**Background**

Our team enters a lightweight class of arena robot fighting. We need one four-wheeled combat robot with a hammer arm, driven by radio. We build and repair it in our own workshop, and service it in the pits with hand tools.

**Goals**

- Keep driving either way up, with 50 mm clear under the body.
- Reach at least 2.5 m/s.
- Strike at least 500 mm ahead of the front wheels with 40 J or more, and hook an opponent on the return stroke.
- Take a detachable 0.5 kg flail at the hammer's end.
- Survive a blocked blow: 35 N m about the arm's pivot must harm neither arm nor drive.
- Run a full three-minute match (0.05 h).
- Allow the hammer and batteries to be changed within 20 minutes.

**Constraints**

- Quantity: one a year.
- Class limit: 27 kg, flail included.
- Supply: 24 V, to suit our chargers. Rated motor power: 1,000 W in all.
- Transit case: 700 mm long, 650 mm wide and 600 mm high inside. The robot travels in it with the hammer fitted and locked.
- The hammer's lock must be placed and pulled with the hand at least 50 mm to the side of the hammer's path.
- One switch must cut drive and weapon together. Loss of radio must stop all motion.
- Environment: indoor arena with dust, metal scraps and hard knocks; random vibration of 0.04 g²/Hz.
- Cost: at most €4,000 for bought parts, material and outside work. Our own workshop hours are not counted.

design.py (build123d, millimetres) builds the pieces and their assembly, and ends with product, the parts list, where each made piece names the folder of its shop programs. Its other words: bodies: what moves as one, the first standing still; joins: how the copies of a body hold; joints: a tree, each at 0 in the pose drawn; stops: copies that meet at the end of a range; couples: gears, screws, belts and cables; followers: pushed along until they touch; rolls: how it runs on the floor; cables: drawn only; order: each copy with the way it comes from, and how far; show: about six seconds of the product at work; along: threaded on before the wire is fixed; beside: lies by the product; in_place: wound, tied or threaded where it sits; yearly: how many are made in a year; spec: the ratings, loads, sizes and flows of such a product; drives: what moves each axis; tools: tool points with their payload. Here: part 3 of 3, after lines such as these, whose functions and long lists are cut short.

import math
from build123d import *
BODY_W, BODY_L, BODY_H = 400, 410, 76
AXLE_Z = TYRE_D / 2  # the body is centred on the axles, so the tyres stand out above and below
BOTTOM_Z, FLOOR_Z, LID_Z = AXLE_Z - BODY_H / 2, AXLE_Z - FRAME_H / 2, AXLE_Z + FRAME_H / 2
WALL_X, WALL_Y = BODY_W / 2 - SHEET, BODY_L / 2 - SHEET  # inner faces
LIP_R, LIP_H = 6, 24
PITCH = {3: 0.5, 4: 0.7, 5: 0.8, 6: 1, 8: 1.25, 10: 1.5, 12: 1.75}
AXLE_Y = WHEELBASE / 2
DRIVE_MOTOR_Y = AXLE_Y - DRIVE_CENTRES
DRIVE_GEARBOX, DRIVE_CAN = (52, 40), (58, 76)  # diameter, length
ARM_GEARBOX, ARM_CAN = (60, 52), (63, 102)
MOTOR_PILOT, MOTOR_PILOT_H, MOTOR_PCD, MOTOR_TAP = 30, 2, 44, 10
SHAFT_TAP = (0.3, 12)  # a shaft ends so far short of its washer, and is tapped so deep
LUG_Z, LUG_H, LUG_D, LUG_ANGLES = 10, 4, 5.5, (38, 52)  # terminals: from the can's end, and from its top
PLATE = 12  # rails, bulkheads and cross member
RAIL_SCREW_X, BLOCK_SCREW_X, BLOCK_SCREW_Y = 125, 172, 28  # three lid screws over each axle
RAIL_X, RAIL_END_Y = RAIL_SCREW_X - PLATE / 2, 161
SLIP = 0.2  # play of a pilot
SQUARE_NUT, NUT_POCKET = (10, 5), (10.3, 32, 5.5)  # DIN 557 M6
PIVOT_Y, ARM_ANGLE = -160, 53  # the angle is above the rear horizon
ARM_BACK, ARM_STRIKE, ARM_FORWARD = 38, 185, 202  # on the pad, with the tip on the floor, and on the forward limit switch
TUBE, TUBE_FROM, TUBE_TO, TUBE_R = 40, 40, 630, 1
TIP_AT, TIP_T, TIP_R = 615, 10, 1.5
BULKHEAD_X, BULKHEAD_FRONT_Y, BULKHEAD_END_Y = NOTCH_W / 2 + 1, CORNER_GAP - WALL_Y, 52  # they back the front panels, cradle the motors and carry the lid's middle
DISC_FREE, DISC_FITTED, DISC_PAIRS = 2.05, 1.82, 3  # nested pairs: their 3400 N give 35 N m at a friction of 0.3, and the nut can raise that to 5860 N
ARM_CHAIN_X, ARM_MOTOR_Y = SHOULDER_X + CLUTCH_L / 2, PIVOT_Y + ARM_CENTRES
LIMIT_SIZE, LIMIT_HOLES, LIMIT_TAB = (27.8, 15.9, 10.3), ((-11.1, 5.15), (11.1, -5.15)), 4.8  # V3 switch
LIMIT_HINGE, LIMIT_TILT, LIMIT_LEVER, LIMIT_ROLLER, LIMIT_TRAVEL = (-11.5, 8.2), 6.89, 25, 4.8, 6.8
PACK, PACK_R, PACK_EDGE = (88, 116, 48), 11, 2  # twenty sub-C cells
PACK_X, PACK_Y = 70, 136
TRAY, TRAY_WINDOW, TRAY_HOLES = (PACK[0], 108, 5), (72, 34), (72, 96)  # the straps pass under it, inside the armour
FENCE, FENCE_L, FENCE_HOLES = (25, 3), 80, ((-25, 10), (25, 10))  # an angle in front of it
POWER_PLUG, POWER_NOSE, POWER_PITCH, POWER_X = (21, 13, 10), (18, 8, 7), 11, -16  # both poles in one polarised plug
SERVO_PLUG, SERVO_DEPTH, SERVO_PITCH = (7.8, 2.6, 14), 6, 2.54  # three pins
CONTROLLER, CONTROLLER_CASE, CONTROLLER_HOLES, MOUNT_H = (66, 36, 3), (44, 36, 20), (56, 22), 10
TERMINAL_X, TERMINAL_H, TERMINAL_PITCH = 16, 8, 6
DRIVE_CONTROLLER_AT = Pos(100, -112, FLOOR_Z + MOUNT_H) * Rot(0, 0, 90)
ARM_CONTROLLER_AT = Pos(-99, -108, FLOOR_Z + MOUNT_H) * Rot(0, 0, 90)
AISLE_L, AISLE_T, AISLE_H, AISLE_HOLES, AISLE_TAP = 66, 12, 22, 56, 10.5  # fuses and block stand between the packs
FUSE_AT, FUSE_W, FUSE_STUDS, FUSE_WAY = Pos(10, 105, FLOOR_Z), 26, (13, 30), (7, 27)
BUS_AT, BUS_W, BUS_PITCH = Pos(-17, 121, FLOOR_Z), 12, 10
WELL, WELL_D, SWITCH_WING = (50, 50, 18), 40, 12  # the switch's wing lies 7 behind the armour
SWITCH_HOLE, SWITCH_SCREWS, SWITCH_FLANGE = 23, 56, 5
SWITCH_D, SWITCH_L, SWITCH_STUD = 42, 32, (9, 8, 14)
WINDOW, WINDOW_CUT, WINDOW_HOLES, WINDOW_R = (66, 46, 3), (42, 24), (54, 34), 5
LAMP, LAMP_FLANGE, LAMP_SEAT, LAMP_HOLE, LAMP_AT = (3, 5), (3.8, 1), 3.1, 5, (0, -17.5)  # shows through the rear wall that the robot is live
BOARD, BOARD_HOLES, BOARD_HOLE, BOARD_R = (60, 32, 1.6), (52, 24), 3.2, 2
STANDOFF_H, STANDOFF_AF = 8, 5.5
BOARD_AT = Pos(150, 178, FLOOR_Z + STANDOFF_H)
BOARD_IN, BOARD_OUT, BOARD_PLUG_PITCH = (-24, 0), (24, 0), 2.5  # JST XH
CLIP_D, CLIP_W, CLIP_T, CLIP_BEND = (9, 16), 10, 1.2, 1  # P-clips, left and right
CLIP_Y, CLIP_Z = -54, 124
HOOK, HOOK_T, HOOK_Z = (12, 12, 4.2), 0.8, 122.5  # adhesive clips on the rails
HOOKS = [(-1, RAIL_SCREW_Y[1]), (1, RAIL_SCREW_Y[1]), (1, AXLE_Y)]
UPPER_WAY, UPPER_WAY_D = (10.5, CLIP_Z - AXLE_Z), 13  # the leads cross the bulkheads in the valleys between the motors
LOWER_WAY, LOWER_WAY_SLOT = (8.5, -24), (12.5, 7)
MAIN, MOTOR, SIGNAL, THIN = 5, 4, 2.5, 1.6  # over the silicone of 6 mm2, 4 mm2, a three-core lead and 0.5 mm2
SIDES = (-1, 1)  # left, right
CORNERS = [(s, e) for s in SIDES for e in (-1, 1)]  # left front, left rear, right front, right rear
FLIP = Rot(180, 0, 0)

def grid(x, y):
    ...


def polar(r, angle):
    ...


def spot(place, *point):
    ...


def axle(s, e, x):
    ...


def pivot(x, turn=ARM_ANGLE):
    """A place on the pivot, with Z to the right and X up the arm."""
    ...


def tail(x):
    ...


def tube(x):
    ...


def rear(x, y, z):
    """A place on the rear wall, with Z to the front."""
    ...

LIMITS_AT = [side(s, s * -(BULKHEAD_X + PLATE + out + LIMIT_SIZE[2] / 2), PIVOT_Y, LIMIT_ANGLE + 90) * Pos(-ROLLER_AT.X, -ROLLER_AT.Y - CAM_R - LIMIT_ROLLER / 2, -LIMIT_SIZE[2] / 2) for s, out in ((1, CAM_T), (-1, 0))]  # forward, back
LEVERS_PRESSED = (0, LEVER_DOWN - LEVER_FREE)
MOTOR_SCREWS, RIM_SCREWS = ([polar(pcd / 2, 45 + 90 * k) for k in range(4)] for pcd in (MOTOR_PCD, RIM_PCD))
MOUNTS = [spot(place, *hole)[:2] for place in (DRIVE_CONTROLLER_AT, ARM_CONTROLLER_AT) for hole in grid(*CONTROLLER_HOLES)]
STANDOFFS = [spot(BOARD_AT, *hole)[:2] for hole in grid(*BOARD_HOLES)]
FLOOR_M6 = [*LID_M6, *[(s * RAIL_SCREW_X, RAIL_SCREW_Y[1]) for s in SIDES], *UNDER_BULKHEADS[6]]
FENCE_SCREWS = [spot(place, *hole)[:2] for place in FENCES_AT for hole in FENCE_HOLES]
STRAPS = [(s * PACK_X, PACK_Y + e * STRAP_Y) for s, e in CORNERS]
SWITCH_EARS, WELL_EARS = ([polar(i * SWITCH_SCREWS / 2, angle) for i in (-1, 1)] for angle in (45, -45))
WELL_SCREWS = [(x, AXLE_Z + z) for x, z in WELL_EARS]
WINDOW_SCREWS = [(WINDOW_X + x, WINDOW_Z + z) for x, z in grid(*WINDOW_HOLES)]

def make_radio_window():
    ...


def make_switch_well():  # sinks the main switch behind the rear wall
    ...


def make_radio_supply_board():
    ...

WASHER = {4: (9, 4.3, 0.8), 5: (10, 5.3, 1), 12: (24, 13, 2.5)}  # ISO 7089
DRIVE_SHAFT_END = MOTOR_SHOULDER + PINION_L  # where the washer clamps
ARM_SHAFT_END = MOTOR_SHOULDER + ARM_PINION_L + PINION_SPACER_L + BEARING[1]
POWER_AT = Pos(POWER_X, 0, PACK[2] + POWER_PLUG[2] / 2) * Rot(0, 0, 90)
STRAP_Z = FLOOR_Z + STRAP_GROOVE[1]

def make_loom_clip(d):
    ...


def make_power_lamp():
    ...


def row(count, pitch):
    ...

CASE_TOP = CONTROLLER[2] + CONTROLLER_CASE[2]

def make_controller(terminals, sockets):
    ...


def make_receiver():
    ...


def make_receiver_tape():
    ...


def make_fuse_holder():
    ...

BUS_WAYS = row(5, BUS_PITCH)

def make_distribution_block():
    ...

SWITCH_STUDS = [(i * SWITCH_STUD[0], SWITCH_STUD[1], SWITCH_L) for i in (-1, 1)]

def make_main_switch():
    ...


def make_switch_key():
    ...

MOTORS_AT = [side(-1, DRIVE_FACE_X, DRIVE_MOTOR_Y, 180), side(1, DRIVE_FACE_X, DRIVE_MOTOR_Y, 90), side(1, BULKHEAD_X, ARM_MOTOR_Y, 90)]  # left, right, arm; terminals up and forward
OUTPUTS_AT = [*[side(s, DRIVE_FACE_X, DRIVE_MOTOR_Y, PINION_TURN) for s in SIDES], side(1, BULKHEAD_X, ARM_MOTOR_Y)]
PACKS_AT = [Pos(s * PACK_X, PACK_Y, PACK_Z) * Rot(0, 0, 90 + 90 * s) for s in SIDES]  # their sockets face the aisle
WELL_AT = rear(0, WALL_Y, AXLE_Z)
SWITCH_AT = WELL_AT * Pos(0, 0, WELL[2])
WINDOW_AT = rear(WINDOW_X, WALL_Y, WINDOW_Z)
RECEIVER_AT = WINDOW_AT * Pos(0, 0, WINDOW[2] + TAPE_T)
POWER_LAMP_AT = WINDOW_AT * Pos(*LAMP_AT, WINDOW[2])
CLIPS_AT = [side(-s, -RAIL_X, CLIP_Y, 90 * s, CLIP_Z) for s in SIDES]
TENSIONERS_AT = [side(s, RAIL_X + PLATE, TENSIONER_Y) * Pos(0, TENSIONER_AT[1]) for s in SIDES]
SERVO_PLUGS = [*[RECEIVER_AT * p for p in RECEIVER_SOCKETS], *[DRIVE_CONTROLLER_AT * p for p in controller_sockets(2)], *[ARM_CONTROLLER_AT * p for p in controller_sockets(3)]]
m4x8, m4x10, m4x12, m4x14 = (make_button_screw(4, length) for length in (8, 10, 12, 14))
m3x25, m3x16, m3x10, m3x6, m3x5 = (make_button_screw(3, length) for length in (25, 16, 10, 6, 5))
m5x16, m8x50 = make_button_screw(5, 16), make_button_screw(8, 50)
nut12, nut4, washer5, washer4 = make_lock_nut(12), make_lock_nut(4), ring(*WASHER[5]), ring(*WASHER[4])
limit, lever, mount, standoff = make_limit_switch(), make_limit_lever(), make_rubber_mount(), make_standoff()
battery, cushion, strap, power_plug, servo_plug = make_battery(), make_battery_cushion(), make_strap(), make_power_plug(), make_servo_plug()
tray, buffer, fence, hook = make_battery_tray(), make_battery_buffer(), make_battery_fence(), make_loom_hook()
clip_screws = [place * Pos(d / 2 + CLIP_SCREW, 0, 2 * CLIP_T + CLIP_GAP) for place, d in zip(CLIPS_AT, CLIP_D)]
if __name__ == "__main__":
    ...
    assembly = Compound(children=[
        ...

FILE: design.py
        *[Pos(x, y, BOTTOM_Z) * FLIP * m4x12 for x, y in FENCE_SCREWS],  # Fence screw
        *[Pos(x, y, FLOOR_Z + FENCE[1]) * nut4 for x, y in FENCE_SCREWS],  # Fence nut
        *[place * battery for place in PACKS_AT],  # Battery
        *[place * POWER_AT * power_plug for place in PACKS_AT],  # Battery plug
        *[Pos(x, y, STRAP_Z) * strap for x, y in STRAPS],  # Battery strap
        FUSE_AT * make_fuse_holder(),  # Fuse holder-1
        BUS_AT * make_distribution_block(),  # Distribution block-1
        SWITCH_AT * make_main_switch(),  # Main switch-1
        SWITCH_AT * make_switch_key(),  # Main switch key-1
        WELL_AT * make_switch_well(),  # Switch well-1
        *[SWITCH_AT * Pos(x, y, SWITCH_FLANGE) * washer5 for x, y in SWITCH_EARS],  # Switch washer
        *[SWITCH_AT * Pos(x, y, SWITCH_FLANGE + WASHER[5][2]) * m5x16 for x, y in SWITCH_EARS],  # Switch screw, thread lock
        *[rear(x, BODY_L / 2, z) * FLIP * m5x16 for x, z in WELL_SCREWS],  # Switch screw, thread lock
        DRIVE_CONTROLLER_AT * make_controller(6, 2),  # Drive controller-1
        ARM_CONTROLLER_AT * make_controller(4, 3),  # Arm controller-1
        *[Pos(x, y, FLOOR_Z) * mount for x, y in MOUNTS],  # Rubber mount
        *[Pos(x, y, BOTTOM_Z) * FLIP * m3x6 for x, y in MOUNTS],  # Mount screw, thread lock
        *[Pos(x, y, FLOOR_Z + MOUNT_H + CONTROLLER[2]) * m3x6 for x, y in MOUNTS],  # Mount screw, thread lock
        WINDOW_AT * make_radio_window(),  # Radio window-1
        *[rear(x, BODY_L / 2, z) * FLIP * m4x14 for x, z in WINDOW_SCREWS],  # Window screw
        *[rear(x, WALL_Y - WINDOW[2], z) * washer4 for x, z in WINDOW_SCREWS],  # Window washer
        *[rear(x, WALL_Y - WINDOW[2] - WASHER[4][2], z) * nut4 for x, z in WINDOW_SCREWS],  # Window nut
        POWER_LAMP_AT * make_power_lamp(),  # Power lamp-1
        WINDOW_AT * Pos(0, 0, WINDOW[2]) * make_receiver_tape(),  # Receiver tape-1
        RECEIVER_AT * make_receiver(),  # Receiver-1
        *[place * servo_plug for place in SERVO_PLUGS],  # Servo plug
        CLIPS_AT[0] * make_loom_clip(CLIP_D[0]),  # Loom clip-1
        CLIPS_AT[1] * make_loom_clip(CLIP_D[1]),  # Large loom clip-1
        *[place * washer4 for place in clip_screws],  # Clip washer
        *[place * Pos(0, 0, WASHER[4][2]) * m4x10 for place in clip_screws],  # Clip screw, thread lock
        *[Plane((s * RAIL_X, y, HOOK_Z), x_dir=(0, -s, 0), z_dir=(-s, 0, 0)).location * hook for s, y in HOOKS],  # Loom hook
        BOARD_AT * make_radio_supply_board(),  # Radio supply board-1
        *[Pos(x, y, FLOOR_Z) * standoff for x, y in STANDOFFS],  # Standoff
        *[Pos(x, y, BOTTOM_Z) * FLIP * m3x6 for x, y in STANDOFFS],  # Standoff screw, thread lock
        *[Pos(x, y, FLOOR_Z + STANDOFF_H + BOARD[2]) * m3x5 for x, y in STANDOFFS],  # Board screw, thread lock
    ])


# ======== Loom
# No lead crosses a motor's crown: they run in the valleys between the motors, or close to a rail or bulkhead that carries the lid.
VALLEY, LIMIT_LEVELS = 117, (123, 112)  # where the arm's signal lead crosses between motors and packs, and the switches' leads reach their plugs


def lead(d, colour, *corners):
    """A lead through the given corners, bent round each at a little over three diameters."""
    points = [Vector(*c) for c in corners]
    ways = [(b - a).normalized() for a, b in zip(points, points[1:])]
    through = [(points[0], ways[0])]
    for corner, before, after in zip(points[1:-1], ways, ways[1:]):
        reach = 3.2 * d * math.tan(math.radians(before.get_angle(after)) / 2)
        through += [(corner - before * reach, before), (corner + after * reach, after)]
    through.append((points[-1], ways[-1]))
    return {"d": d, "finish": colour + " rubber", "through": [["frame", list(p), list(w)] for p, w in through]}


def over(point, z):
    return point[0], point[1], z

def loom():
    drive_minus, arm_minus, right_minus, radio_minus, left_minus = (spot(BUS_AT, 0, y, AISLE_H - 2) for y in BUS_WAYS)
    arm_plus, left_in, drive_plus, right_in = (spot(FUSE_AT, x, y, AISLE_H) for x, y in grid(*FUSE_STUDS))
    switch_in, switch_out = (Vector(*spot(SWITCH_AT, x, y, z + SWITCH_STUD[2])) for x, y, z in SWITCH_STUDS)
    drive, arm = ([spot(place, TERMINAL_X, y, CASE_TOP + TERMINAL_H - 2) for y in row(n, TERMINAL_PITCH)] for place, n in ((DRIVE_CONTROLLER_AT, 6), (ARM_CONTROLLER_AT, 4)))
    pins = [[spot(place, x, 0, SERVO_PLUG[2] - SERVO_DEPTH) for x in row(3, SERVO_PITCH)] for place in SERVO_PLUGS]
    plugs = [middle for _, middle, _ in pins]
    board_in, board_out = ([spot(BOARD_AT, x, y + j * BOARD_PLUG_PITCH / 2, BOARD[2]) for j in (1, -1)] for x, y in (BOARD_IN, BOARD_OUT))
    hooked, valley_y = RAIL_X - HOOK[2] / 2, PACK_Y - PACK[1] / 2 - 3
    leads = []

    def clipped(s, out, up):
        """A lane through the left or right clip, from its middle."""
        return [(s * (RAIL_X - CLIP_T - CLIP_D[s > 0] / 2 + out), CLIP_Y + y, CLIP_Z + up) for y in (2 * CLIP_W, -CLIP_W)]

    for s, place, back in zip(SIDES, PACKS_AT, (left_minus, right_minus)):  # each pack to the switch and the block
        plus, minus = (spot(place * POWER_AT, x, -POWER_PLUG[1], 0) for x in row(2, POWER_PITCH))
        leads.append(lead(MAIN, "red", plus, (switch_in.X + 10 * s, plus[1], plus[2]), switch_in + Vector(s * MAIN / 2, 1 + s, 0)))
        leads.append(lead(MAIN, "black", minus, *[(STRAPS[-1][0] - PACK[0] / 2, *minus[1:])] * (s > 0), over(back, minus[2]), back))
    for s, end in zip(SIDES, (left_in, right_in)):  # switch to the fuses' bar, in two leads
        leads.append(lead(MAIN, "red", switch_out + Vector(s * MAIN / 2, 0, 0), over(end, switch_out.Z), end))

    gap_y, low_y = valley_y - 2, LOWER_WAY[0]
    for s, d, starts, ends, out in ((1, MAIN, (drive_plus, drive_minus), drive[:2], 4.7), (-1, MOTOR, (arm_plus, arm_minus), arm[:1:-1], -0.8)):  # feeds: between the drive motors, and along the lower valley
        for j, colour, start, end in zip((-1, 1), ("red", "black"), starts, ends):
            z, low = start[2] if j < 0 else AXLE_Z + 4.5 - 3 * s, AXLE_Z + LOWER_WAY[1] + j * (MAIN + SLIP) / 2
            lane = clipped(s, out, j * (d + SLIP) / 2)
            leads.append(lead(d, colour, start, *[over(start, z)] * (j > 0), (3 * s, gap_y, z), (3 * s, low_y, low), (s * (BULKHEAD_X + 2 * PLATE), low_y, low), (lane[0][0], low_y + 2 * j - 2, low),
                              Vector(*lane[0]) + Vector(0, 2 * j, 0), lane[1], over(end, lane[1][2]), end))

    for s, place, out, ends in zip(SIDES, MOTORS_AT, (-4.3, 0), (drive[4:], drive[2:4])):  # drive motors to their controller, along the upper valley
        for j, colour, angle, end in zip((1, -1), ("yellow", "blue"), LUG_ANGLES[::s], ends[::-1]):
            x, y, z = spot(place, *polar(DRIVE_CAN[0] / 2 + LUG_H - 1, angle), LUG_Z - DRIVE_GEARBOX[1] - DRIVE_CAN[1])
            lane, way_y = clipped(1, out, j * (MOTOR + SLIP) / 2), UPPER_WAY[0] + s * (MOTOR + SLIP) / 2
            leads.append(lead(MOTOR, colour, (x + LUG_D / 2, y, z), (x + 8, y, z), (x + 25, way_y, lane[0][2]), (lane[0][0], way_y, lane[0][2]), lane[1], over(end, lane[1][2]), end))
    for colour, angle, end in zip(("yellow", "blue"), LUG_ANGLES, arm[1::-1]):  # arm motor to its controller
        lug = spot(MOTORS_AT[2], *polar(ARM_CAN[0] / 2 + LUG_H, angle), LUG_Z - ARM_GEARBOX[1] - ARM_CAN[1])
        leads.append(lead(MOTOR, colour, lug, over(end, lug[2]), end))

    floor_z, behind = FLOOR_Z + THIN, PACK_Y + TRAY[1] / 2 + 4
    for colour, start, aside, end in zip(("red", "black"), (spot(FUSE_AT, *FUSE_WAY, AISLE_H - 2), radio_minus), (0, 2), board_in):  # fuse and block to radio supply, on the floor behind the right tray
        x, y, top, level = start[0] / 2 + 5, behind + aside, start[2] + 6, end[2] + 9 + 2 * aside
        leads.append(lead(THIN, colour, start, over(start, top), (x, WALL_Y - WELL[2] - SWITCH_L - 7, top), (x, WALL_Y - WELL[2] - SWITCH_L - 7, floor_z), (x, y, floor_z),
                          (RAIL_X - 3, y, floor_z), (RAIL_X - 3, y, level), over(end, level), end))

    front, back_lane = plugs[0][1] - 10, clipped(-1, 2.5, 0)
    to_drive = [[(hooked, HOOKS[1][1] - k * HOOK[0], z), Vector(*lane[0]) - Vector(0, CLIP_W, 0), lane[1], (lane[1][0], end[1] + 35, z), over(end, z), end]
                for k, z, lane, end in zip((2, 1), (130.6, 133.2), (clipped(1, 1.3, 5.9), clipped(1, -1.3, 5.9)), plugs[4:6])]
    to_arm = [(hooked, AXLE_Y - HOOK[0], 128), (hooked, valley_y, VALLEY), (-hooked, valley_y, VALLEY), (-hooked, DRIVE_MOTOR_Y + 8, 130), (-hooked, HOOKS[0][1] - HOOK[0], 130), *back_lane, (back_lane[1][0], plugs[8][1] + 20, CLIP_Z), over(plugs[8], CLIP_Z), plugs[8]]
    for start, way in zip(plugs, [to_arm, *to_drive]):  # receiver to the controllers, through the hooks
        z = way[0][2]
        leads.append(lead(SIGNAL, "orange", start, (start[0], front, start[2]), (start[0], front, z), (hooked, front, z), *way))
    for colour, start, aside, leg, end in zip(("red", "black"), pins[3][1:], (0, 3), row(2, SERVO_PITCH)[::-1], board_out):  # radio supply to receiver and power lamp
        level = start[2] - 12 - 2 * aside
        leads.append(lead(THIN, colour, start, (start[0], front - aside, start[2]), (start[0], front - aside, level), over(end, level), end))
        leg = spot(POWER_LAMP_AT, leg, 0, LAMP[1])
        leads.append(lead(THIN, colour, leg, (leg[0], end[1] + 3, leg[2]), (end[0] - 6, end[1], leg[2]), end))
    for place, ends, x, z in zip(LIMITS_AT, pins[7:5:-1], (-82, -73), LIMIT_LEVELS):  # limit switches to arm controller
        for tab, end in zip(((-9, -LIMIT_SIZE[1] / 2 - 6), (LIMIT_SIZE[0] / 2 + 6, 4.5)), ends[::2]):
            start = spot(place, *tab, LIMIT_SIZE[2] / 2)
            start = (start[0] - LIMIT_TAB / 2, *start[1:])
            leads.append(lead(THIN, "white", start, (x, *start[1:]), *[(x - 5, max(start[1], end[1] - 5), z)] * (start[2] < AXLE_Z), over(end, z), end))
    return leads


# ======== Product
def copies(name, *numbers):
    return [f"{name}-{n}" for n in numbers]


def first(name, count):
    return copies(name, *range(1, count + 1))


def made(folder, material, finish):
    return {"folder": folder, "material": material, "finish": finish}


def bought(name, material, finish, grams, **more):
    return {"bought": name, "material": material, "finish": finish, "grams": grams, **more}


def standard(name, finish="zinc steel"):
    return {"bought": name, "finish": finish}


def female(m, start, end):
    return {"male": False, "d": m, "pitch": PITCH[m], "from": list(start), "to": list(end)}


def put(names, way=None, travel=30):
    return {"put": [names] if isinstance(names, str) else names, **({"from": list(way), "travel": travel} if way else {})}


def group(name, *steps):
    return {"group": name, "steps": list(steps)}


def hinge(name, at, axis=(1, 0, 0), **more):
    return {"name": name, "type": "hinge", "on": "frame", "moves": name, "at": list(at), "axis": list(axis), **more}


def way_of(place, *direction):
    return tuple(Vector(*spot(place, *direction)) - place.position)


ABOVE, BELOW, LEFT, RIGHT, AHEAD, BEHIND = (0, 0, 1), (0, 0, -1), (-1, 0, 0), (1, 0, 0), (0, -1, 0), (0, 1, 0)
UP_ARM, DOWN_ARM = way_of(pivot(0), 1, 0, 0), way_of(tail(0), 1, 0, 0)
WHEELS = ["left front wheel", "left rear wheel", "right front wheel", "right rear wheel"]
ALU, STEEL, BLACK = "aluminium", "steel", "blackened steel"
DRIVE_UNIT = "planetary gear motor 52 mm, brushed, 24 V 250 W 4500 rpm, 11:1, 5.8 N m rated, 16.5 N m peak, shaft 15 in two ball bearings for 900 N radial, with suppression capacitors"
ARM_UNIT = "planetary gear motor 60 mm, brushed, 24 V 500 W 6000 rpm, 18:1, 12.7 N m rated, 37 N m peak, long shaft 15 in two ball bearings for 900 N radial, with suppression capacitors"
WHEEL_BEARING_UNIT = "deep groove ball bearing 6302-2RS, 15 x 42 x 13, 5.4 kN static"
TYRE_UNIT = "foam-filled tyre 200 x 64, block tread, 90 kg"
LIMIT_UNIT = "lever microswitch V3, roller lever 25 mm, 3 A at 30 V DC"
SWITCH_UNIT = "battery main switch, rotary with detents, 48 V 150 A"
FACE_THREADS = [female(5, (x, y, 0), (x, y, -MOTOR_TAP)) for x, y in MOTOR_SCREWS]
DRIVE_THREAD, ARM_THREAD = ([female(6, (0, 0, end - SHAFT_TAP[0]), (0, 0, end - sum(SHAFT_TAP)))] for end in (DRIVE_SHAFT_END, ARM_SHAFT_END))
BASE_THREADS = [female(4, (0, y, 0), (0, y, AISLE_TAP)) for y in row(2, AISLE_HOLES)]


def wheel_body(n):
    k = (n + 1) // 2  # the side's number
    own = [f"Front axle-{k}", f"Long spacer-{k}", f"Short key-{k}"] if n % 2 else [f"Rear axle-{k}", f"Axle spacer-{8 + k}", f"Long key-{4 + k}", f"Wheel sprocket-{k}"]
    each = [f"{name}-{n}" for name in ("Link sprocket", "Long key", "Bearing inner ring", "Wheel bearing inner ring", "Hub", "Tyre", "Tyre fill", "Axle washer", "Axle nut")]
    return own + each + copies("Axle spacer", n, n + 4) + copies("Rim half", 2 * n - 1, 2 * n) + copies("Rim screw, thread lock", *range(4 * n - 3, 4 * n + 1))


def pinion_body(k):
    return [f"{name}-{k}" for name in ("Drive output shaft", "Pinion", "Pinion key", "Pinion washer", "Pinion screw, thread lock")]


def bearing(n, name="Bearing"):
    return [f"{name} outer ring-{n}", f"{name} inner ring-{n}"]


def block_steps(n, out, inward):
    posts = (2 * n - 1, 2 * n)
    return [put(copies("Block post", *posts), out), put(copies("Post screw, thread lock", *posts), inward),
            group(f"block {n}", put(f"Bearing block-{n}"), put(bearing(n, "Wheel bearing"), out)), put(f"@block {n}", out, 120), put(copies("Post screw, thread lock", *[8 + p for p in posts]), out)]


def side_steps(k, s):
    """A side is built on the bench; its can slides into the fork from behind, then its rail goes home on the post."""
    out, inward, f, r, screws = (s, 0, 0), (-s, 0, 0), 2 * k - 1, 2 * k, range(4 * k - 3, 4 * k + 1)
    fittings = ["Loom clip-1", "Loom hook-1"] if s < 0 else ["Large loom clip-1", *copies("Loom hook", 2, 3), "Half post-2"]
    return [group(f"side {k}", put(f"Rail-{k}"), put(bearing(f), out), put(bearing(r), out),
                  put([f"Front axle-{k}", f"Rear axle-{k}"], inward, 170), put([f"Long spacer-{k}", f"Axle spacer-{8 + k}"], out, 160),
                  put(f"Short key-{k}", way_of(axle(s, -1, 0), 1, 0, 0), 10), put(f"Long key-{4 + k}", BEHIND, 10),
                  put(f"Wheel sprocket-{k}", out, 150), put(copies("Link sprocket", f, r), out, 140), put(copies("Axle spacer", f, r), out, 110),
                  put(f"Tensioner nut-{k}", inward), put(f"Tensioner post-{k}", out), put(f"Tensioner roller-{k}", out), put(f"Tensioner washer-{k}", out), put(f"Tensioner screw, thread lock-{k}", out, 60),
                  put([f"Drive gearbox-{k}", f"Drive motor-{k}", f"Drive output shaft-{k}"], inward, 40), put(copies("Motor washer", *screws), out), put(copies("Motor screw, thread lock", *screws), out),
                  put(f"Pinion key-{k}", way_of(OUTPUTS_AT[k - 1], 1, 0, 0), 3), put(f"Pinion-{k}", out), put(f"Pinion washer-{k}", out), put(f"Pinion screw, thread lock-{k}", out),
                  {"put": [f"Drive chain-{k}"], "in_place": "opened"}, *block_steps(f, out, inward), *block_steps(r, out, inward), {"put": [f"Link chain-{k}"], "in_place": "opened"},  # at their connecting links
                  put(fittings, inward), put(f"Clip washer-{k}", inward), put(f"Clip screw, thread lock-{k}", inward)),
            {"put": [f"@side {k}"], "path": [[18 * s, 0, 0], [0, 400, 0]]}, put(f"Rail screw, thread lock-{k}", out, 110)]


def wheel_steps(n, s, e):
    out = (s, 0, 0)
    return [put(f"Axle spacer-{n + 4}", out, 90), put(f"Long key-{n}", way_of(axle(s, e, 0), 1, 0, 0), 10),
            group(f"wheel {n}", put(f"Hub-{n}"), put(f"Rim half-{2 * n - 1}", out, 50), put([f"Tyre-{n}", f"Tyre fill-{n}"], out, 70), put(f"Rim half-{2 * n}", out, 40), put(copies("Rim screw, thread lock", *range(4 * n - 3, 4 * n + 1)), out, 50)),
            put(f"@wheel {n}", out, 90), put(f"Axle washer-{n}", out), put(f"Axle nut-{n}", out)]


product = {
    "name": "Four-wheeled combat robot with hammer arm",
    "yearly": 1,
    "pieces": {
        "Tub": made("tub", "aluminium 5052-H32", ALU),
        "Lid": made("lid", "aluminium 5052-H32", ALU),
        "Rail": made("rail", "aluminium 6061-T6", ALU),
        "Bearing block": made("bearing_block", "aluminium 6061-T6", ALU),
        "Switch bulkhead": made("switch_bulkhead", "aluminium 6061-T6", ALU),
        "Motor bulkhead": made("motor_bulkhead", "aluminium 6061-T6", ALU),
        "Cross member": made("cross_member", "aluminium 6061-T6", ALU),
        "Tie post": made("tie_post", "aluminium 6061-T6", ALU),
        "Half post": made("half_post", "aluminium 6061-T6", ALU),
        "Block post": made("block_post", "aluminium 6061-T6", ALU),
        "Wall shim": made("wall_shim", "aluminium 5052-H32", ALU),
        "Pinion stay": made("pinion_stay", "aluminium 6061-T6", ALU),
        "Pinion spacer": made("pinion_spacer", "aluminium 6061-T6", ALU),
        "Front axle": made("front_axle", "alloy steel 42CrMo4", STEEL),
        "Rear axle": made("rear_axle", "alloy steel 42CrMo4", STEEL),
        "Axle spacer": made("axle_spacer", "aluminium 6061-T6", ALU),
        "Long spacer": made("long_spacer", "aluminium 6061-T6", ALU),
        "Hub": made("hub", "aluminium 6061-T6", "black anodised"),
        "Tensioner post": made("tensioner_post", "aluminium 6061-T6", ALU),
        "Tensioner roller": made("tensioner_roller", "acetal (POM)", "white plastic"),
        "Arm tube": made("arm_tube", "aluminium 6061-T6", ALU),
        "Stub": made("stub", "aluminium 7075-T6", ALU),
        "Side block": made("side_block", "aluminium 7075-T6", ALU),
        "Tip": made("tip", "alloy steel 42CrMo4", BLACK),
        "Tip plug": made("tip_plug", "aluminium 7075-T6", ALU),
        "Pivot shaft": made("pivot_shaft", "alloy steel 42CrMo4", STEEL),
        "Pivot collar": made("pivot_collar", "aluminium 6061-T6", ALU),
        "Lock collar": made("lock_collar", "aluminium 7075-T6", ALU),
        "Clutch plate": made("clutch_plate", "steel C45", STEEL),
        "Clutch bush": made("clutch_bush", "phosphor bronze", "bronze"),
        "Forward cam": made("forward_cam", "aluminium 6061-T6", ALU),
        "Back cam": made("back_cam", "aluminium 6061-T6", ALU),
        "Stop pad": made("stop_pad", "TPU", "black plastic"),
        "Chain guard": made("chain_guard", "PETG", "black plastic"),
        "Radio window": made("radio_window", "PC", "clear"),
        "Switch well": made("switch_well", "aluminium 6061-T6", ALU),
        "Battery tray": made("battery_tray", "aluminium 6061-T6", ALU),
        "Battery cushion": made("battery_cushion", "foam", "dark grey foam"),
        "Battery buffer": made("battery_buffer", "foam", "dark grey foam"),
        "Battery fence": made("battery_fence", "aluminium 6063-T6", ALU),
        "Radio supply board": made("radio_supply_board", "FR4", "green plastic"),
        "Tyre": bought(TYRE_UNIT, "rubber", "black rubber", 380),
        "Tyre fill": bought(TYRE_UNIT, "foam", "yellow foam", 220),
        "Rim half": bought("half of a split steel rim 94 x 48, bore 32", "steel", "black paint", 150),
        "Bearing outer ring": {"bought": "BEARING 6002"},
        "Bearing inner ring": {"bought": "BEARING 6002"},
        "Wheel bearing outer ring": bought(WHEEL_BEARING_UNIT, "bearing steel 100Cr6", STEEL, 60),
        "Wheel bearing inner ring": bought(WHEEL_BEARING_UNIT, "bearing steel 100Cr6", STEEL, 22),
        "Lock pin": bought("ball lock pin 6 x 80, T handle, stainless, 16 kN double shear", "stainless steel 304", "stainless steel", 27),
        "Pivot bush": bought("flanged sintered bush 20 x 26 x 15, flange 32 x 3", "sintered bronze SINT-A50, oil-soaked", "bronze", 27),
        "Pivot shim": bought("shim ring 20 x 28 x 1, steel, DIN 988", "steel", STEEL, 2.4),
        "Drive gearbox": bought(DRIVE_UNIT, "steel", STEEL, 450, threads=FACE_THREADS),
        "Drive motor": bought(DRIVE_UNIT, "steel", "black paint", 950),
        "Drive output shaft": bought(DRIVE_UNIT, "steel C45", STEEL, 51, threads=DRIVE_THREAD),
        "Arm gearbox": bought(ARM_UNIT, "steel", STEEL, 780, threads=FACE_THREADS),
        "Arm motor": bought(ARM_UNIT, "steel", "black paint", 1450),
        "Arm output shaft": bought(ARM_UNIT, "steel C45", STEEL, 81, threads=ARM_THREAD),
        "Pinion": bought("hub sprocket for 06B-1 chain, 13 teeth, hub 28 faced to 20, finished bore 15, keyway 5, no set screws", "steel C45", STEEL, 86),
        "Arm pinion": bought("hub sprocket for 06B-1 chain, 13 teeth, hub 28 x 25, finished bore 15, keyway 5, no set screws", "steel C45", STEEL, 103),
        "Wheel sprocket": bought("hub sprocket for 06B-1 chain, 18 teeth, hub 28 faced to 18, finished bore 15, keyway 5, no set screws", "steel C45", STEEL, 124),
        "Link sprocket": bought("hub sprocket for 06B-1 chain, 13 teeth, hub 28 faced to 18, finished bore 15, keyway 5, no set screws", "steel C45", STEEL, 80),
        "Clutch sprocket": bought("plate sprocket 06B-1, 18 teeth, bore 24 H8, ground faces", "steel C45", STEEL, 72),
        "Link chain": bought("roller chain 06B-1, simplex, 60 pitches", "steel", "grey steel", 234),
        "Drive chain": bought("roller chain 06B-1, simplex, 30 pitches", "steel", "grey steel", 117),
        "Arm chain": bought("roller chain 06B-1, simplex, 44 pitches, dry wax lubricated", "steel", "grey steel", 172),  # never oiled: it runs beside the clutch's linings
        "Short key": bought("parallel key DIN6885 A 5 x 5 x 16, steel C45", "steel C45", STEEL, 2.9),
        "Long key": bought("parallel key DIN6885 A 5 x 5 x 32, steel C45", "steel C45", STEEL, 6),
        "Pinion key": bought("parallel key DIN6885 A 5 x 5 x 18, steel C45", "steel C45", STEEL, 3.3),
        "Arm pinion key": bought("parallel key DIN6885 A 5 x 5 x 25, steel C45", "steel C45", STEEL, 4.7),
        "Stub key": bought("parallel key DIN6885 A 6 x 6 x 28, steel C45", "steel C45", STEEL, 7.6),
        "Lock key": bought("parallel key DIN6885 A 6 x 6 x 40, steel C45", "steel C45", STEEL, 10.9),
        "Clutch lining": bought("friction ring 44 x 24.2 x 2, moulded brake lining for torque limiters, friction 0.3 to 0.4", "moulded friction lining", "brown plastic", 4),
        "Disc spring": bought("disc spring 25 x 12.2 x 1.5, free height 2.05, squeezed to 1.82 with 1700 N", "spring steel", BLACK, 4.4),
        "Pad sleeve": bought("aluminium round spacer M6 x 20, plain, outside 12", "aluminium", ALU, 4.37),
        "Limit spacer": bought("aluminium round spacer M3 x 8, plain, outside 6", "aluminium", ALU, 0.44),
        "Limit switch": bought(LIMIT_UNIT, "pbt", "black plastic", 6.1),
        "Limit lever": bought(LIMIT_UNIT, "stainless steel 304", "stainless steel", 0.84),
        "Battery": bought("NiMH battery pack 24 V 3.5 Ah, 20 sub-C cells, with its own fuse 58 V 60 A and a polarised two-pole socket", "nickel cells in shrink sleeve", "blue plastic", 1300),
        "Battery plug": bought("two-pole battery connector, polarised, 90 A DC", "PA6", "yellow plastic", 7),
        "Battery strap": bought("hook-and-loop strap 20 x 1.5", "nylon webbing", "black fabric", 8, flexible=True),
        "Fuse holder": bought("fuse holder with one feed bar 150 A, MIDI fuses 32 V 60 A and 40 A, and a mini blade fuse 32 V 3 A", "PA6-GF30", "black plastic", 80, threads=BASE_THREADS),
        "Distribution block": bought("terminal block, one pole, five ways, 125 A", "PA6-GF30", "grey plastic", 45, threads=BASE_THREADS),
        "Main switch": bought(SWITCH_UNIT, "PA6-GF30", "black plastic", 110),
        "Main switch key": bought(SWITCH_UNIT, "PA6-GF30", "red plastic", 6),
        "Drive controller": bought("two-channel brushed motor controller 24 V, 2 x 40 A, with current limit, set ramp and radio failsafe", "aluminium", "black paint", 140),
        "Arm controller": bought("reversing brushed motor controller 24 V 60 A, with current limit, a set top speed each way, inputs for a limit and a slow-down switch, and radio failsafe", "aluminium", "black paint", 130),
        "Rubber mount": bought("rubber buffer mount 10 x 10 M3, two tapped holes 4 deep", "steel and rubber", "black rubber", 3, threads=[female(3, (0, 0, 0), (0, 0, 4)), female(3, (0, 0, MOUNT_H), (0, 0, MOUNT_H - 4))]),
        "Receiver": bought("radio receiver 5 V, three channels, built-in aerial, failsafe", "ABS", "black plastic", 15),
        "Power lamp": bought("LED lamp 3 mm, 5 V 10 mA with built-in resistor", "epoxy", "green plastic", 0.15),
        "Receiver tape": bought("double-sided foam tape 1 mm", "foam", "grey foam", 0.3),
        "Servo plug": bought("servo plug, three pins at 2.54", "PA6", "black plastic", 0.4),
        "Loom clip": bought("nylon P-clip 9 mm, 10 wide, M4, black", "pa6", "black plastic", 0.8, flexible=True),
        "Large loom clip": bought("nylon P-clip 16 mm, 10 wide, M4, black", "pa6", "black plastic", 1.2, flexible=True),
        "Loom hook": bought("self-adhesive cable clip 12 x 12, for leads to 2.6 mm", "pa6", "black plastic", 0.3),
        "Standoff": bought("hexagon standoff M3 x 8, female-female, 5.5 across flats, brass", "brass", "brass", 1.4, threads=[female(3, (0, 0, 0), (0, 0, 4)), female(3, (0, 0, STANDOFF_H), (0, 0, 4))]),
        "Tensioner nut": bought("square nut DIN 557 M6, zinc steel", "mild steel", "zinc steel", 2.8, threads=[female(6, (0, 0, 0), (0, 0, -SQUARE_NUT[1]))]),
        "Axle washer": bought("large or penny washer ISO7093 M12, 37 x 3, zinc steel", "mild steel", "zinc steel", 22),
        **{name: bought("large or penny washer ISO7093 M6, 18 x 1.6, zinc steel", "mild steel", "zinc steel", 2.8) for name in ("Tensioner washer", "Pad washer", "Pinion washer")},
        "Dowel": standard("ISO2338 5x16", STEEL),
        "Lid screw, thread lock": standard("ISO7380 M6x12", BLACK),
        "Small lid screw, thread lock": standard("ISO7380 M4x10", BLACK),
        "Floor screw, thread lock": standard("ISO7380 M6x12", BLACK),
        "Small floor screw, thread lock": standard("ISO7380 M4x12", BLACK),
        "Wall screw, thread lock": standard("ISO7380 M6x16"),
        "Rim screw, thread lock": standard("ISO7380 M6x12", BLACK),
        "Tray screw, thread lock": standard("ISO7380 M4x8", BLACK),
        "Cross screw, thread lock": standard("ISO7380 M6x25", BLACK),
        "Post screw, thread lock": standard("ISO7380 M5x16", BLACK),
        "Rail screw, thread lock": standard("ISO4017 M6x100"),  # 8 N m
        "Pad screw, thread lock": standard("ISO7380 M6x30", BLACK),
        "Motor screw, thread lock": standard("ISO4017 M5x16"),  # 4 N m
        "Arm motor screw, thread lock": standard("ISO4017 M5x20"),  # 4 N m
        "Pinion screw, thread lock": standard("ISO7380 M6x12", BLACK),
        "Switch screw, thread lock": standard("ISO7380 M5x16", BLACK),
        "Fence screw": standard("ISO7380 M4x12", BLACK),
        "Clip screw, thread lock": standard("ISO7380 M4x10", BLACK),
        "Mount screw, thread lock": standard("ISO7380 M3x6", BLACK),
        "Window screw": standard("ISO7380 M4x14", BLACK),
        "Long limit screw, thread lock": standard("ISO7380 M3x25", BLACK),
        "Limit screw, thread lock": standard("ISO7380 M3x16", BLACK),
        "Guard screw, nylon patch": standard("ISO7380 M3x10", BLACK),  # locked by a patch on its thread, as liquid lock would crack the guard
        "Standoff screw, thread lock": standard("ISO7380 M3x6", BLACK),
        "Board screw, thread lock": standard("ISO7380 M3x5", BLACK),
        "Tip bolt, thread lock": standard("ISO7380 M10x40", BLACK),
        "Arm bolt, thread lock": standard("ISO7380 M8x50", BLACK),
        "Tensioner screw, thread lock": standard("ISO4017 M6x50"),  # 6 N m
        "Stub set screw, thread lock": standard("ISO4026 M6x20", BLACK),
        "Lock set screw, thread lock": standard("ISO4026 M6x6", BLACK),
        "Axle nut": standard("ISO7040 M12"),  # 25 N m
        "Clutch nut": standard("ISO7040 M12"),  # set until the arm slips at 35 N m
        "Fence nut": standard("ISO10511 M4"),
        "Window nut": standard("ISO10511 M4"),
        "Clutch washer": standard("ISO7089 M12"),
        "Motor washer": standard("ISO7089 M5"),
        "Switch washer": standard("ISO7089 M5"),
        "Window washer": standard("ISO7089 M4"),
        "Clip washer": standard("ISO7089 M4"),
    },
    "bodies": {
        "frame": ["Tub-1"],
        **{name: wheel_body(n) for n, name in enumerate(WHEELS, 1)},
        "left motor": pinion_body(1),
        "right motor": pinion_body(2),
        "arm motor": ["Arm output shaft-1", "Arm pinion-1", "Arm pinion key-1", "Pinion spacer-1", "Bearing inner ring-5", "Pinion washer-3", "Pinion screw, thread lock-3"],
        "arm": [*[f"{name}-1" for name in ("Arm tube", "Pivot shaft", "Stub key", "Lock key", "Stub", "Stub set screw, thread lock", "Lock collar", "Lock set screw, thread lock", "Clutch bush", "Clutch washer", "Clutch nut",
                                           "Back cam", "Forward cam", "Side block", "Tip", "Tip plug", "Tip bolt, thread lock")],
                *[copy for name in ("Pivot collar", "Pivot shim", "Clutch plate", "Clutch lining", "Arm bolt, thread lock") for copy in first(name, 2)], *first("Disc spring", 2 * DISC_PAIRS)],  # shims and linings lie loose, and slip on either face
        "slip clutch": ["Clutch sprocket-1"],
        "left idler": ["Tensioner roller-1"],
        "right idler": ["Tensioner roller-2"],
        "forward limit": ["Limit lever-1"],
        "back limit": ["Limit lever-2"],
        "main switch": ["Main switch key-1"],
    },
    "joins": [
        *[[f"Wheel bearing outer ring-{n}", f"Bearing block-{n}", "press"] for n in range(1, 5)],
        *[[copy, "Cross member-1", "press"] for copy in first("Dowel", 4)],
        *[[f"Tyre-{(n + 1) // 2}", f"Rim half-{n}", "press"] for n in range(1, 9)],  # the rim screws squeeze the beads between the halves
        ["Pivot bush-1", "Switch bulkhead-1", "press"],
        ["Pivot bush-2", "Motor bulkhead-1", "press"],
        *[[copy, "Stop pad-1", "press"] for copy in first("Pad sleeve", 2)],
        *[[f"Battery cushion-{n}", f"Battery tray-{n}", "glue"] for n in (1, 2)],
        *[[copy, "Tub-1", "glue"] for copy in first("Battery buffer", 2)],
        *[[f"Loom hook-{n}", f"Rail-{1 + (s > 0)}", "glue"] for n, (s, _) in enumerate(HOOKS, 1)],
        ["Power lamp-1", "Radio window-1", "glue"],
        *[[f"Battery strap-{n}", f"{name}-{(n + 1) // 2}", "tie"] for n in range(1, 5) for name in ("Battery tray", "Battery")],  # closed by hook and loop
        *[[f"Battery plug-{n}", f"Battery-{n}", "press"] for n in (1, 2)],  # plugs are held by their contacts' springs, and pulled by hand
        *[[f"Servo plug-{n}", unit, "press"] for n, unit in enumerate(["Receiver-1"] * 4 + ["Drive controller-1"] * 2 + ["Arm controller-1"] * 3, 1)],
        ["Receiver tape-1", "Radio window-1", "glue"],
        ["Receiver tape-1", "Receiver-1", "glue"],
    ],
    "joints": [
        hinge("arm", (0, PIVOT_Y, AXLE_Z), range=[ARM_BACK - ARM_ANGLE, ARM_FORWARD - ARM_ANGLE]),  # as driven; unpowered it can run on to ARM_RUN_OUT
        hinge("slip clutch", (ARM_CHAIN_X, PIVOT_Y, AXLE_Z), on="arm", holds_by=["Clutch lining-1", "Clutch sprocket-1"]),
        *[hinge(name, (s * RAIL_SCREW_X, e * AXLE_Y, AXLE_Z)) for name, (s, e) in zip(WHEELS, CORNERS)],
        *[hinge(name, place.position) for name, place in zip(("left motor", "right motor", "arm motor", "left idler", "right idler"), OUTPUTS_AT + TENSIONERS_AT)],
        *[hinge(name, spot(place, *LIMIT_HINGE, LIMIT_SIZE[2] / 2), way_of(place, 0, 0, -1), range=[-pressed, LIMIT_TRAVEL - pressed]) for name, place, pressed in zip(("forward limit", "back limit"), LIMITS_AT, LEVERS_PRESSED)],
        hinge("main switch", SWITCH_AT.position, (0, 1, 0), range=[0, 90], holds_by=["Main switch-1", "Main switch key-1"]),
    ],
    "stops": [{"joint": "arm", "at": ARM_BACK - ARM_ANGLE, "between": ["Arm tube-1", "Stop pad-1"]}],
    "couples": [
        *[{"follows": f"{name} front wheel", "drive": f"{name} rear wheel", "between": copies("Link sprocket", 2 * k - 1, 2 * k), "belt": f"Link chain-{k}"} for k, name in ((1, "left"), (2, "right"))],
        *[{"follows": f"{name} motor", "drive": f"{name} rear wheel", "between": [f"Pinion-{k}", f"Wheel sprocket-{k}"], "belt": f"Drive chain-{k}"} for k, name in ((1, "left"), (2, "right"))],
        *[{"follows": f"{name} idler", "drive": f"{name} rear wheel", "between": [f"Tensioner roller-{k}", f"Link sprocket-{2 * k}"], "belt": f"Link chain-{k}", "crossed": True} for k, name in ((1, "left"), (2, "right"))],
        {"follows": "arm motor", "drive": "arm", "between": ["Arm pinion-1", "Clutch sprocket-1"], "belt": "Arm chain-1"},  # the chain turns the sprocket, and its linings the arm
    ],
    "followers": [{"joint": f"{name.lower()} limit", "between": [f"Limit lever-{k}", f"{name} cam-1"], "toward": -1} for k, name in ((1, "Forward"), (2, "Back"))],
    "rolls": {"along": [0, -1, 0], "wheels": [[name, f"Tyre-{n}"] for n, name in enumerate(WHEELS, 1)]},
    "drives": [
        *[{"joint": f"{name} rear wheel", "by": [f"Drive gearbox-{k}", f"Drive output shaft-{k}"], "rated": 7, "peak": 20, "speed": 1680} for k, name in ((1, "left"), (2, "right"))],
        {"joint": "arm", "by": ["Arm gearbox-1", "Arm output shaft-1"], "rated": 16, "peak": 30, "speed": 1200},
    ],
    "tools": [{"on": "Tip-1", "at": list(spot(tube(-TUBE / 2), TIP_AT + 10, 0, 0)), "payload_kg": 0.5}],  # a detachable flail, whose end link goes under the tip's bolt
    "beside": ["Lock pin-1"],  # pulled for a match; in for all handling
    # 24 V rail: two packs in parallel, 7 Ah, 111 A at the peak, each behind its own 60 A fuse and 90 A plug. Their pluses go to the main switch, their minuses to the distribution block (6 mm2 each).
    #   Two leads of 6 mm2 go from the switch to the fuse holder, where each branch has its own fuse; no one lead carries more than 66 A.
    #   The main switch is the stop: it cuts both controllers and the radio supply. Loss of signal stops all motors. The packs are charged out of the robot.
    #   Drive controller, 2 x 40 A, fed through 60 A by 6 mm2: left and right motor, each limited to 33 A (4 mm2, yellow and blue). It brakes by shorting them.
    #     Its ramp is set to 0.6 s, which asks 6.5 N m a side; the nose lifts at 11.
    #   Arm controller, 60 A, fed through 40 A by 4 mm2: arm motor, limited to 45 A (4 mm2, yellow and blue). It strikes at full voltage, or at 950 degrees a second with a flail, and returns at 500.
    #     The forward switch (0.5 mm2, white, closed until pressed) brakes the arm and bars that direction.
    #     The back switch (likewise) is down from ARM_SLOW to the pad: it brakes the returning arm to a fifth of the voltage, and holds it there, whatever the stick asks.
    # 5 V rail: radio supply board, 0.6 A, fed through 3 A by 0.5 mm2: the power lamp, and the receiver, whose three channels reach the controllers by three-core leads (orange).
    "cables": loom(),
    "order": [
        put("Tub-1"),
        put(["Fuse holder-1", "Distribution block-1"], ABOVE, 80), put(copies("Small floor screw, thread lock", 7, 8, 9, 10), BELOW),
        group("switch", put("Switch well-1"), put(["Main switch-1", "Main switch key-1"], AHEAD), put(first("Switch washer", 2), AHEAD), put(first("Switch screw, thread lock", 2), AHEAD)),
        put("@switch", ABOVE, 70), put(copies("Switch screw, thread lock", 3, 4), BEHIND),
        put(first("Standoff", 4), ABOVE, 80), put(first("Standoff screw, thread lock", 4), BELOW), put("Radio supply board-1", ABOVE, 80), put(first("Board screw, thread lock", 4), ABOVE, 70),
        put("Radio window-1", AHEAD), put(first("Window screw", 4), BEHIND), put(first("Window washer", 4), AHEAD), put(first("Window nut", 4), AHEAD), put("Power lamp-1", AHEAD, 10),
        put(first("Battery fence", 2), ABOVE, 80), put(first("Fence screw", 4), BELOW), put(first("Fence nut", 4), ABOVE, 80),
        put(first("Battery tray", 2), ABOVE, 80), put(first("Tray screw, thread lock", 8), BELOW),
        group("frame",  # it is bolted up on the bench, and goes in, and lifts out, as a unit
              group("left bulkhead", put("Switch bulkhead-1"), put("Pivot bush-1", RIGHT)),
              group("right bulkhead", put("Motor bulkhead-1"), put("Pivot bush-2", LEFT)),
              group("stop", put("Cross member-1"), put(copies("Dowel", 1, 2), LEFT), put(copies("Dowel", 3, 4), RIGHT), put("Stop pad-1", AHEAD), *[put(first(name, 2), AHEAD, 40) for name in ("Pad sleeve", "Pad washer", "Pad screw, thread lock")]),
              put("Pivot shaft-1"), put("Stub key-1", DOWN_ARM, 10), put("Stub-1", RIGHT, 130), put("Stub set screw, thread lock-1", DOWN_ARM), put("Pivot collar-1", LEFT, 100), put("Pivot collar-2", RIGHT, 100),
              put("@left bulkhead", LEFT, 70), put("@stop", RIGHT, 100), put("@right bulkhead", RIGHT, 80), put(copies("Cross screw, thread lock", 1, 2), LEFT), put(copies("Cross screw, thread lock", 3, 4), RIGHT),
              put("Pivot shim-1", LEFT, 50), put("Lock key-1", DOWN_ARM, 10), *[put(copy, LEFT, 50) for copy in ("Back cam-1", "Forward cam-1", "Lock collar-1")], put("Lock set screw, thread lock-1", UP_ARM, 10),
              put(first("Limit spacer", 2), LEFT), *[put([f"Limit switch-{k}", f"Limit lever-{k}"], LEFT, 80) for k in (1, 2)], put(first("Long limit screw, thread lock", 2), LEFT), put(first("Limit screw, thread lock", 2), LEFT),
              put(["Arm gearbox-1", "Arm motor-1", "Arm output shaft-1"], LEFT, 160), put(copies("Motor washer", 9, 10, 11, 12), RIGHT), put(first("Arm motor screw, thread lock", 4), RIGHT),
              put("Arm pinion key-1", BEHIND, 3), put("Arm pinion-1", RIGHT, 50), put("Pinion spacer-1", RIGHT), put(bearing(5), RIGHT), put("Pinion washer-3", RIGHT), put("Pinion screw, thread lock-3", RIGHT),
              *[put(copy, RIGHT, 60) for copy in ("Pivot shim-2", "Clutch plate-1", "Clutch bush-1", "Clutch lining-1", "Clutch sprocket-1", "Clutch lining-2", "Clutch plate-2", *copies("Disc spring", 1, 2, 4, 3, 5, 6), "Clutch washer-1", "Clutch nut-1")],
              {"put": ["Arm chain-1"], "in_place": "opened"}, put("Chain guard-1", RIGHT, 50), put(first("Guard screw, nylon patch", 2), RIGHT),
              put("Tie post-1", LEFT), put("Half post-1", RIGHT), put("Pinion stay-1", RIGHT), *side_steps(1, -1), *side_steps(2, 1)),
        put("@frame", ABOVE, 120), put(first("Wall shim", 4), ABOVE, 70),
        put(first("Floor screw, thread lock", len(FLOOR_M6)), BELOW), put(first("Small floor screw, thread lock", 6), BELOW),
        put(copies("Wall screw, thread lock", 1, 2, 3, 4), LEFT), put(copies("Wall screw, thread lock", 5, 6, 7, 8), RIGHT),
        put(first("Rubber mount", 8), ABOVE, 80), put(first("Mount screw, thread lock", 8), BELOW),
        put("Drive controller-1", ABOVE, 80), put("Arm controller-1", ABOVE, 80), put(copies("Mount screw, thread lock", *range(9, 17)), ABOVE, 70),
        put("Receiver tape-1", AHEAD, 10), {"put": ["Receiver-1"], "path": [[0, -12, 0], [0, 0, 50]]}, put(first("Servo plug", 4), AHEAD, 10), put(copies("Servo plug", *range(5, 10)), ABOVE, 50),
        put(first("Battery cushion", 2), ABOVE, 80), put(first("Battery buffer", 2), AHEAD),
        put(first("Battery", 2), ABOVE, 80), {"put": first("Battery strap", 4), "in_place": "tied"}, put("Battery plug-1", RIGHT, 10), put("Battery plug-2", LEFT, 10),
        {"put": ["Lid-1"], "path": [[0, 0, LIP_H + 2], [0, 150, 0], [0, 0, 60]]}, put(first("Lid screw, thread lock", 8), ABOVE), put(first("Small lid screw, thread lock", 4), ABOVE),
        *[step for n, (s, e) in enumerate(CORNERS, 1) for step in wheel_steps(n, s, e)],
        group("hammer", put("Arm tube-1"), put("Tip plug-1", UP_ARM, 40), put("Tip-1", LEFT), put("Tip bolt, thread lock-1", LEFT, 50)),
        put("@hammer", UP_ARM, 110), put("Side block-1", UP_ARM, 60), put(first("Arm bolt, thread lock", 2), LEFT, 70), put("Lock pin-1", ABOVE),
    ],
    "show": [
        {"move": {"main switch": 90}, "seconds": 0.3},
        {"move": {"arm": ARM_BACK - ARM_ANGLE + 1, "roll": 400}, "seconds": 1.5},
        {"move": {"arm": ARM_STRIKE - ARM_ANGLE}, "seconds": 0.5},
        {"move": {"arm": ARM_BACK - ARM_ANGLE + 1}, "seconds": 1},
        {"move": {"arm": ARM_STRIKE - ARM_ANGLE}, "seconds": 0.5},
        {"move": {"arm": 0, "roll": 0}, "seconds": 2},
    ],
    "spec": {"grams": 25500, "volts": 24, "watts": 1000, "run_hours": 0.05, "g2_per_hz": 0.04,  # the mass is an estimate, under the class limit
             "loads": [{"joint": "arm", "newton_metres": 35}]},
}
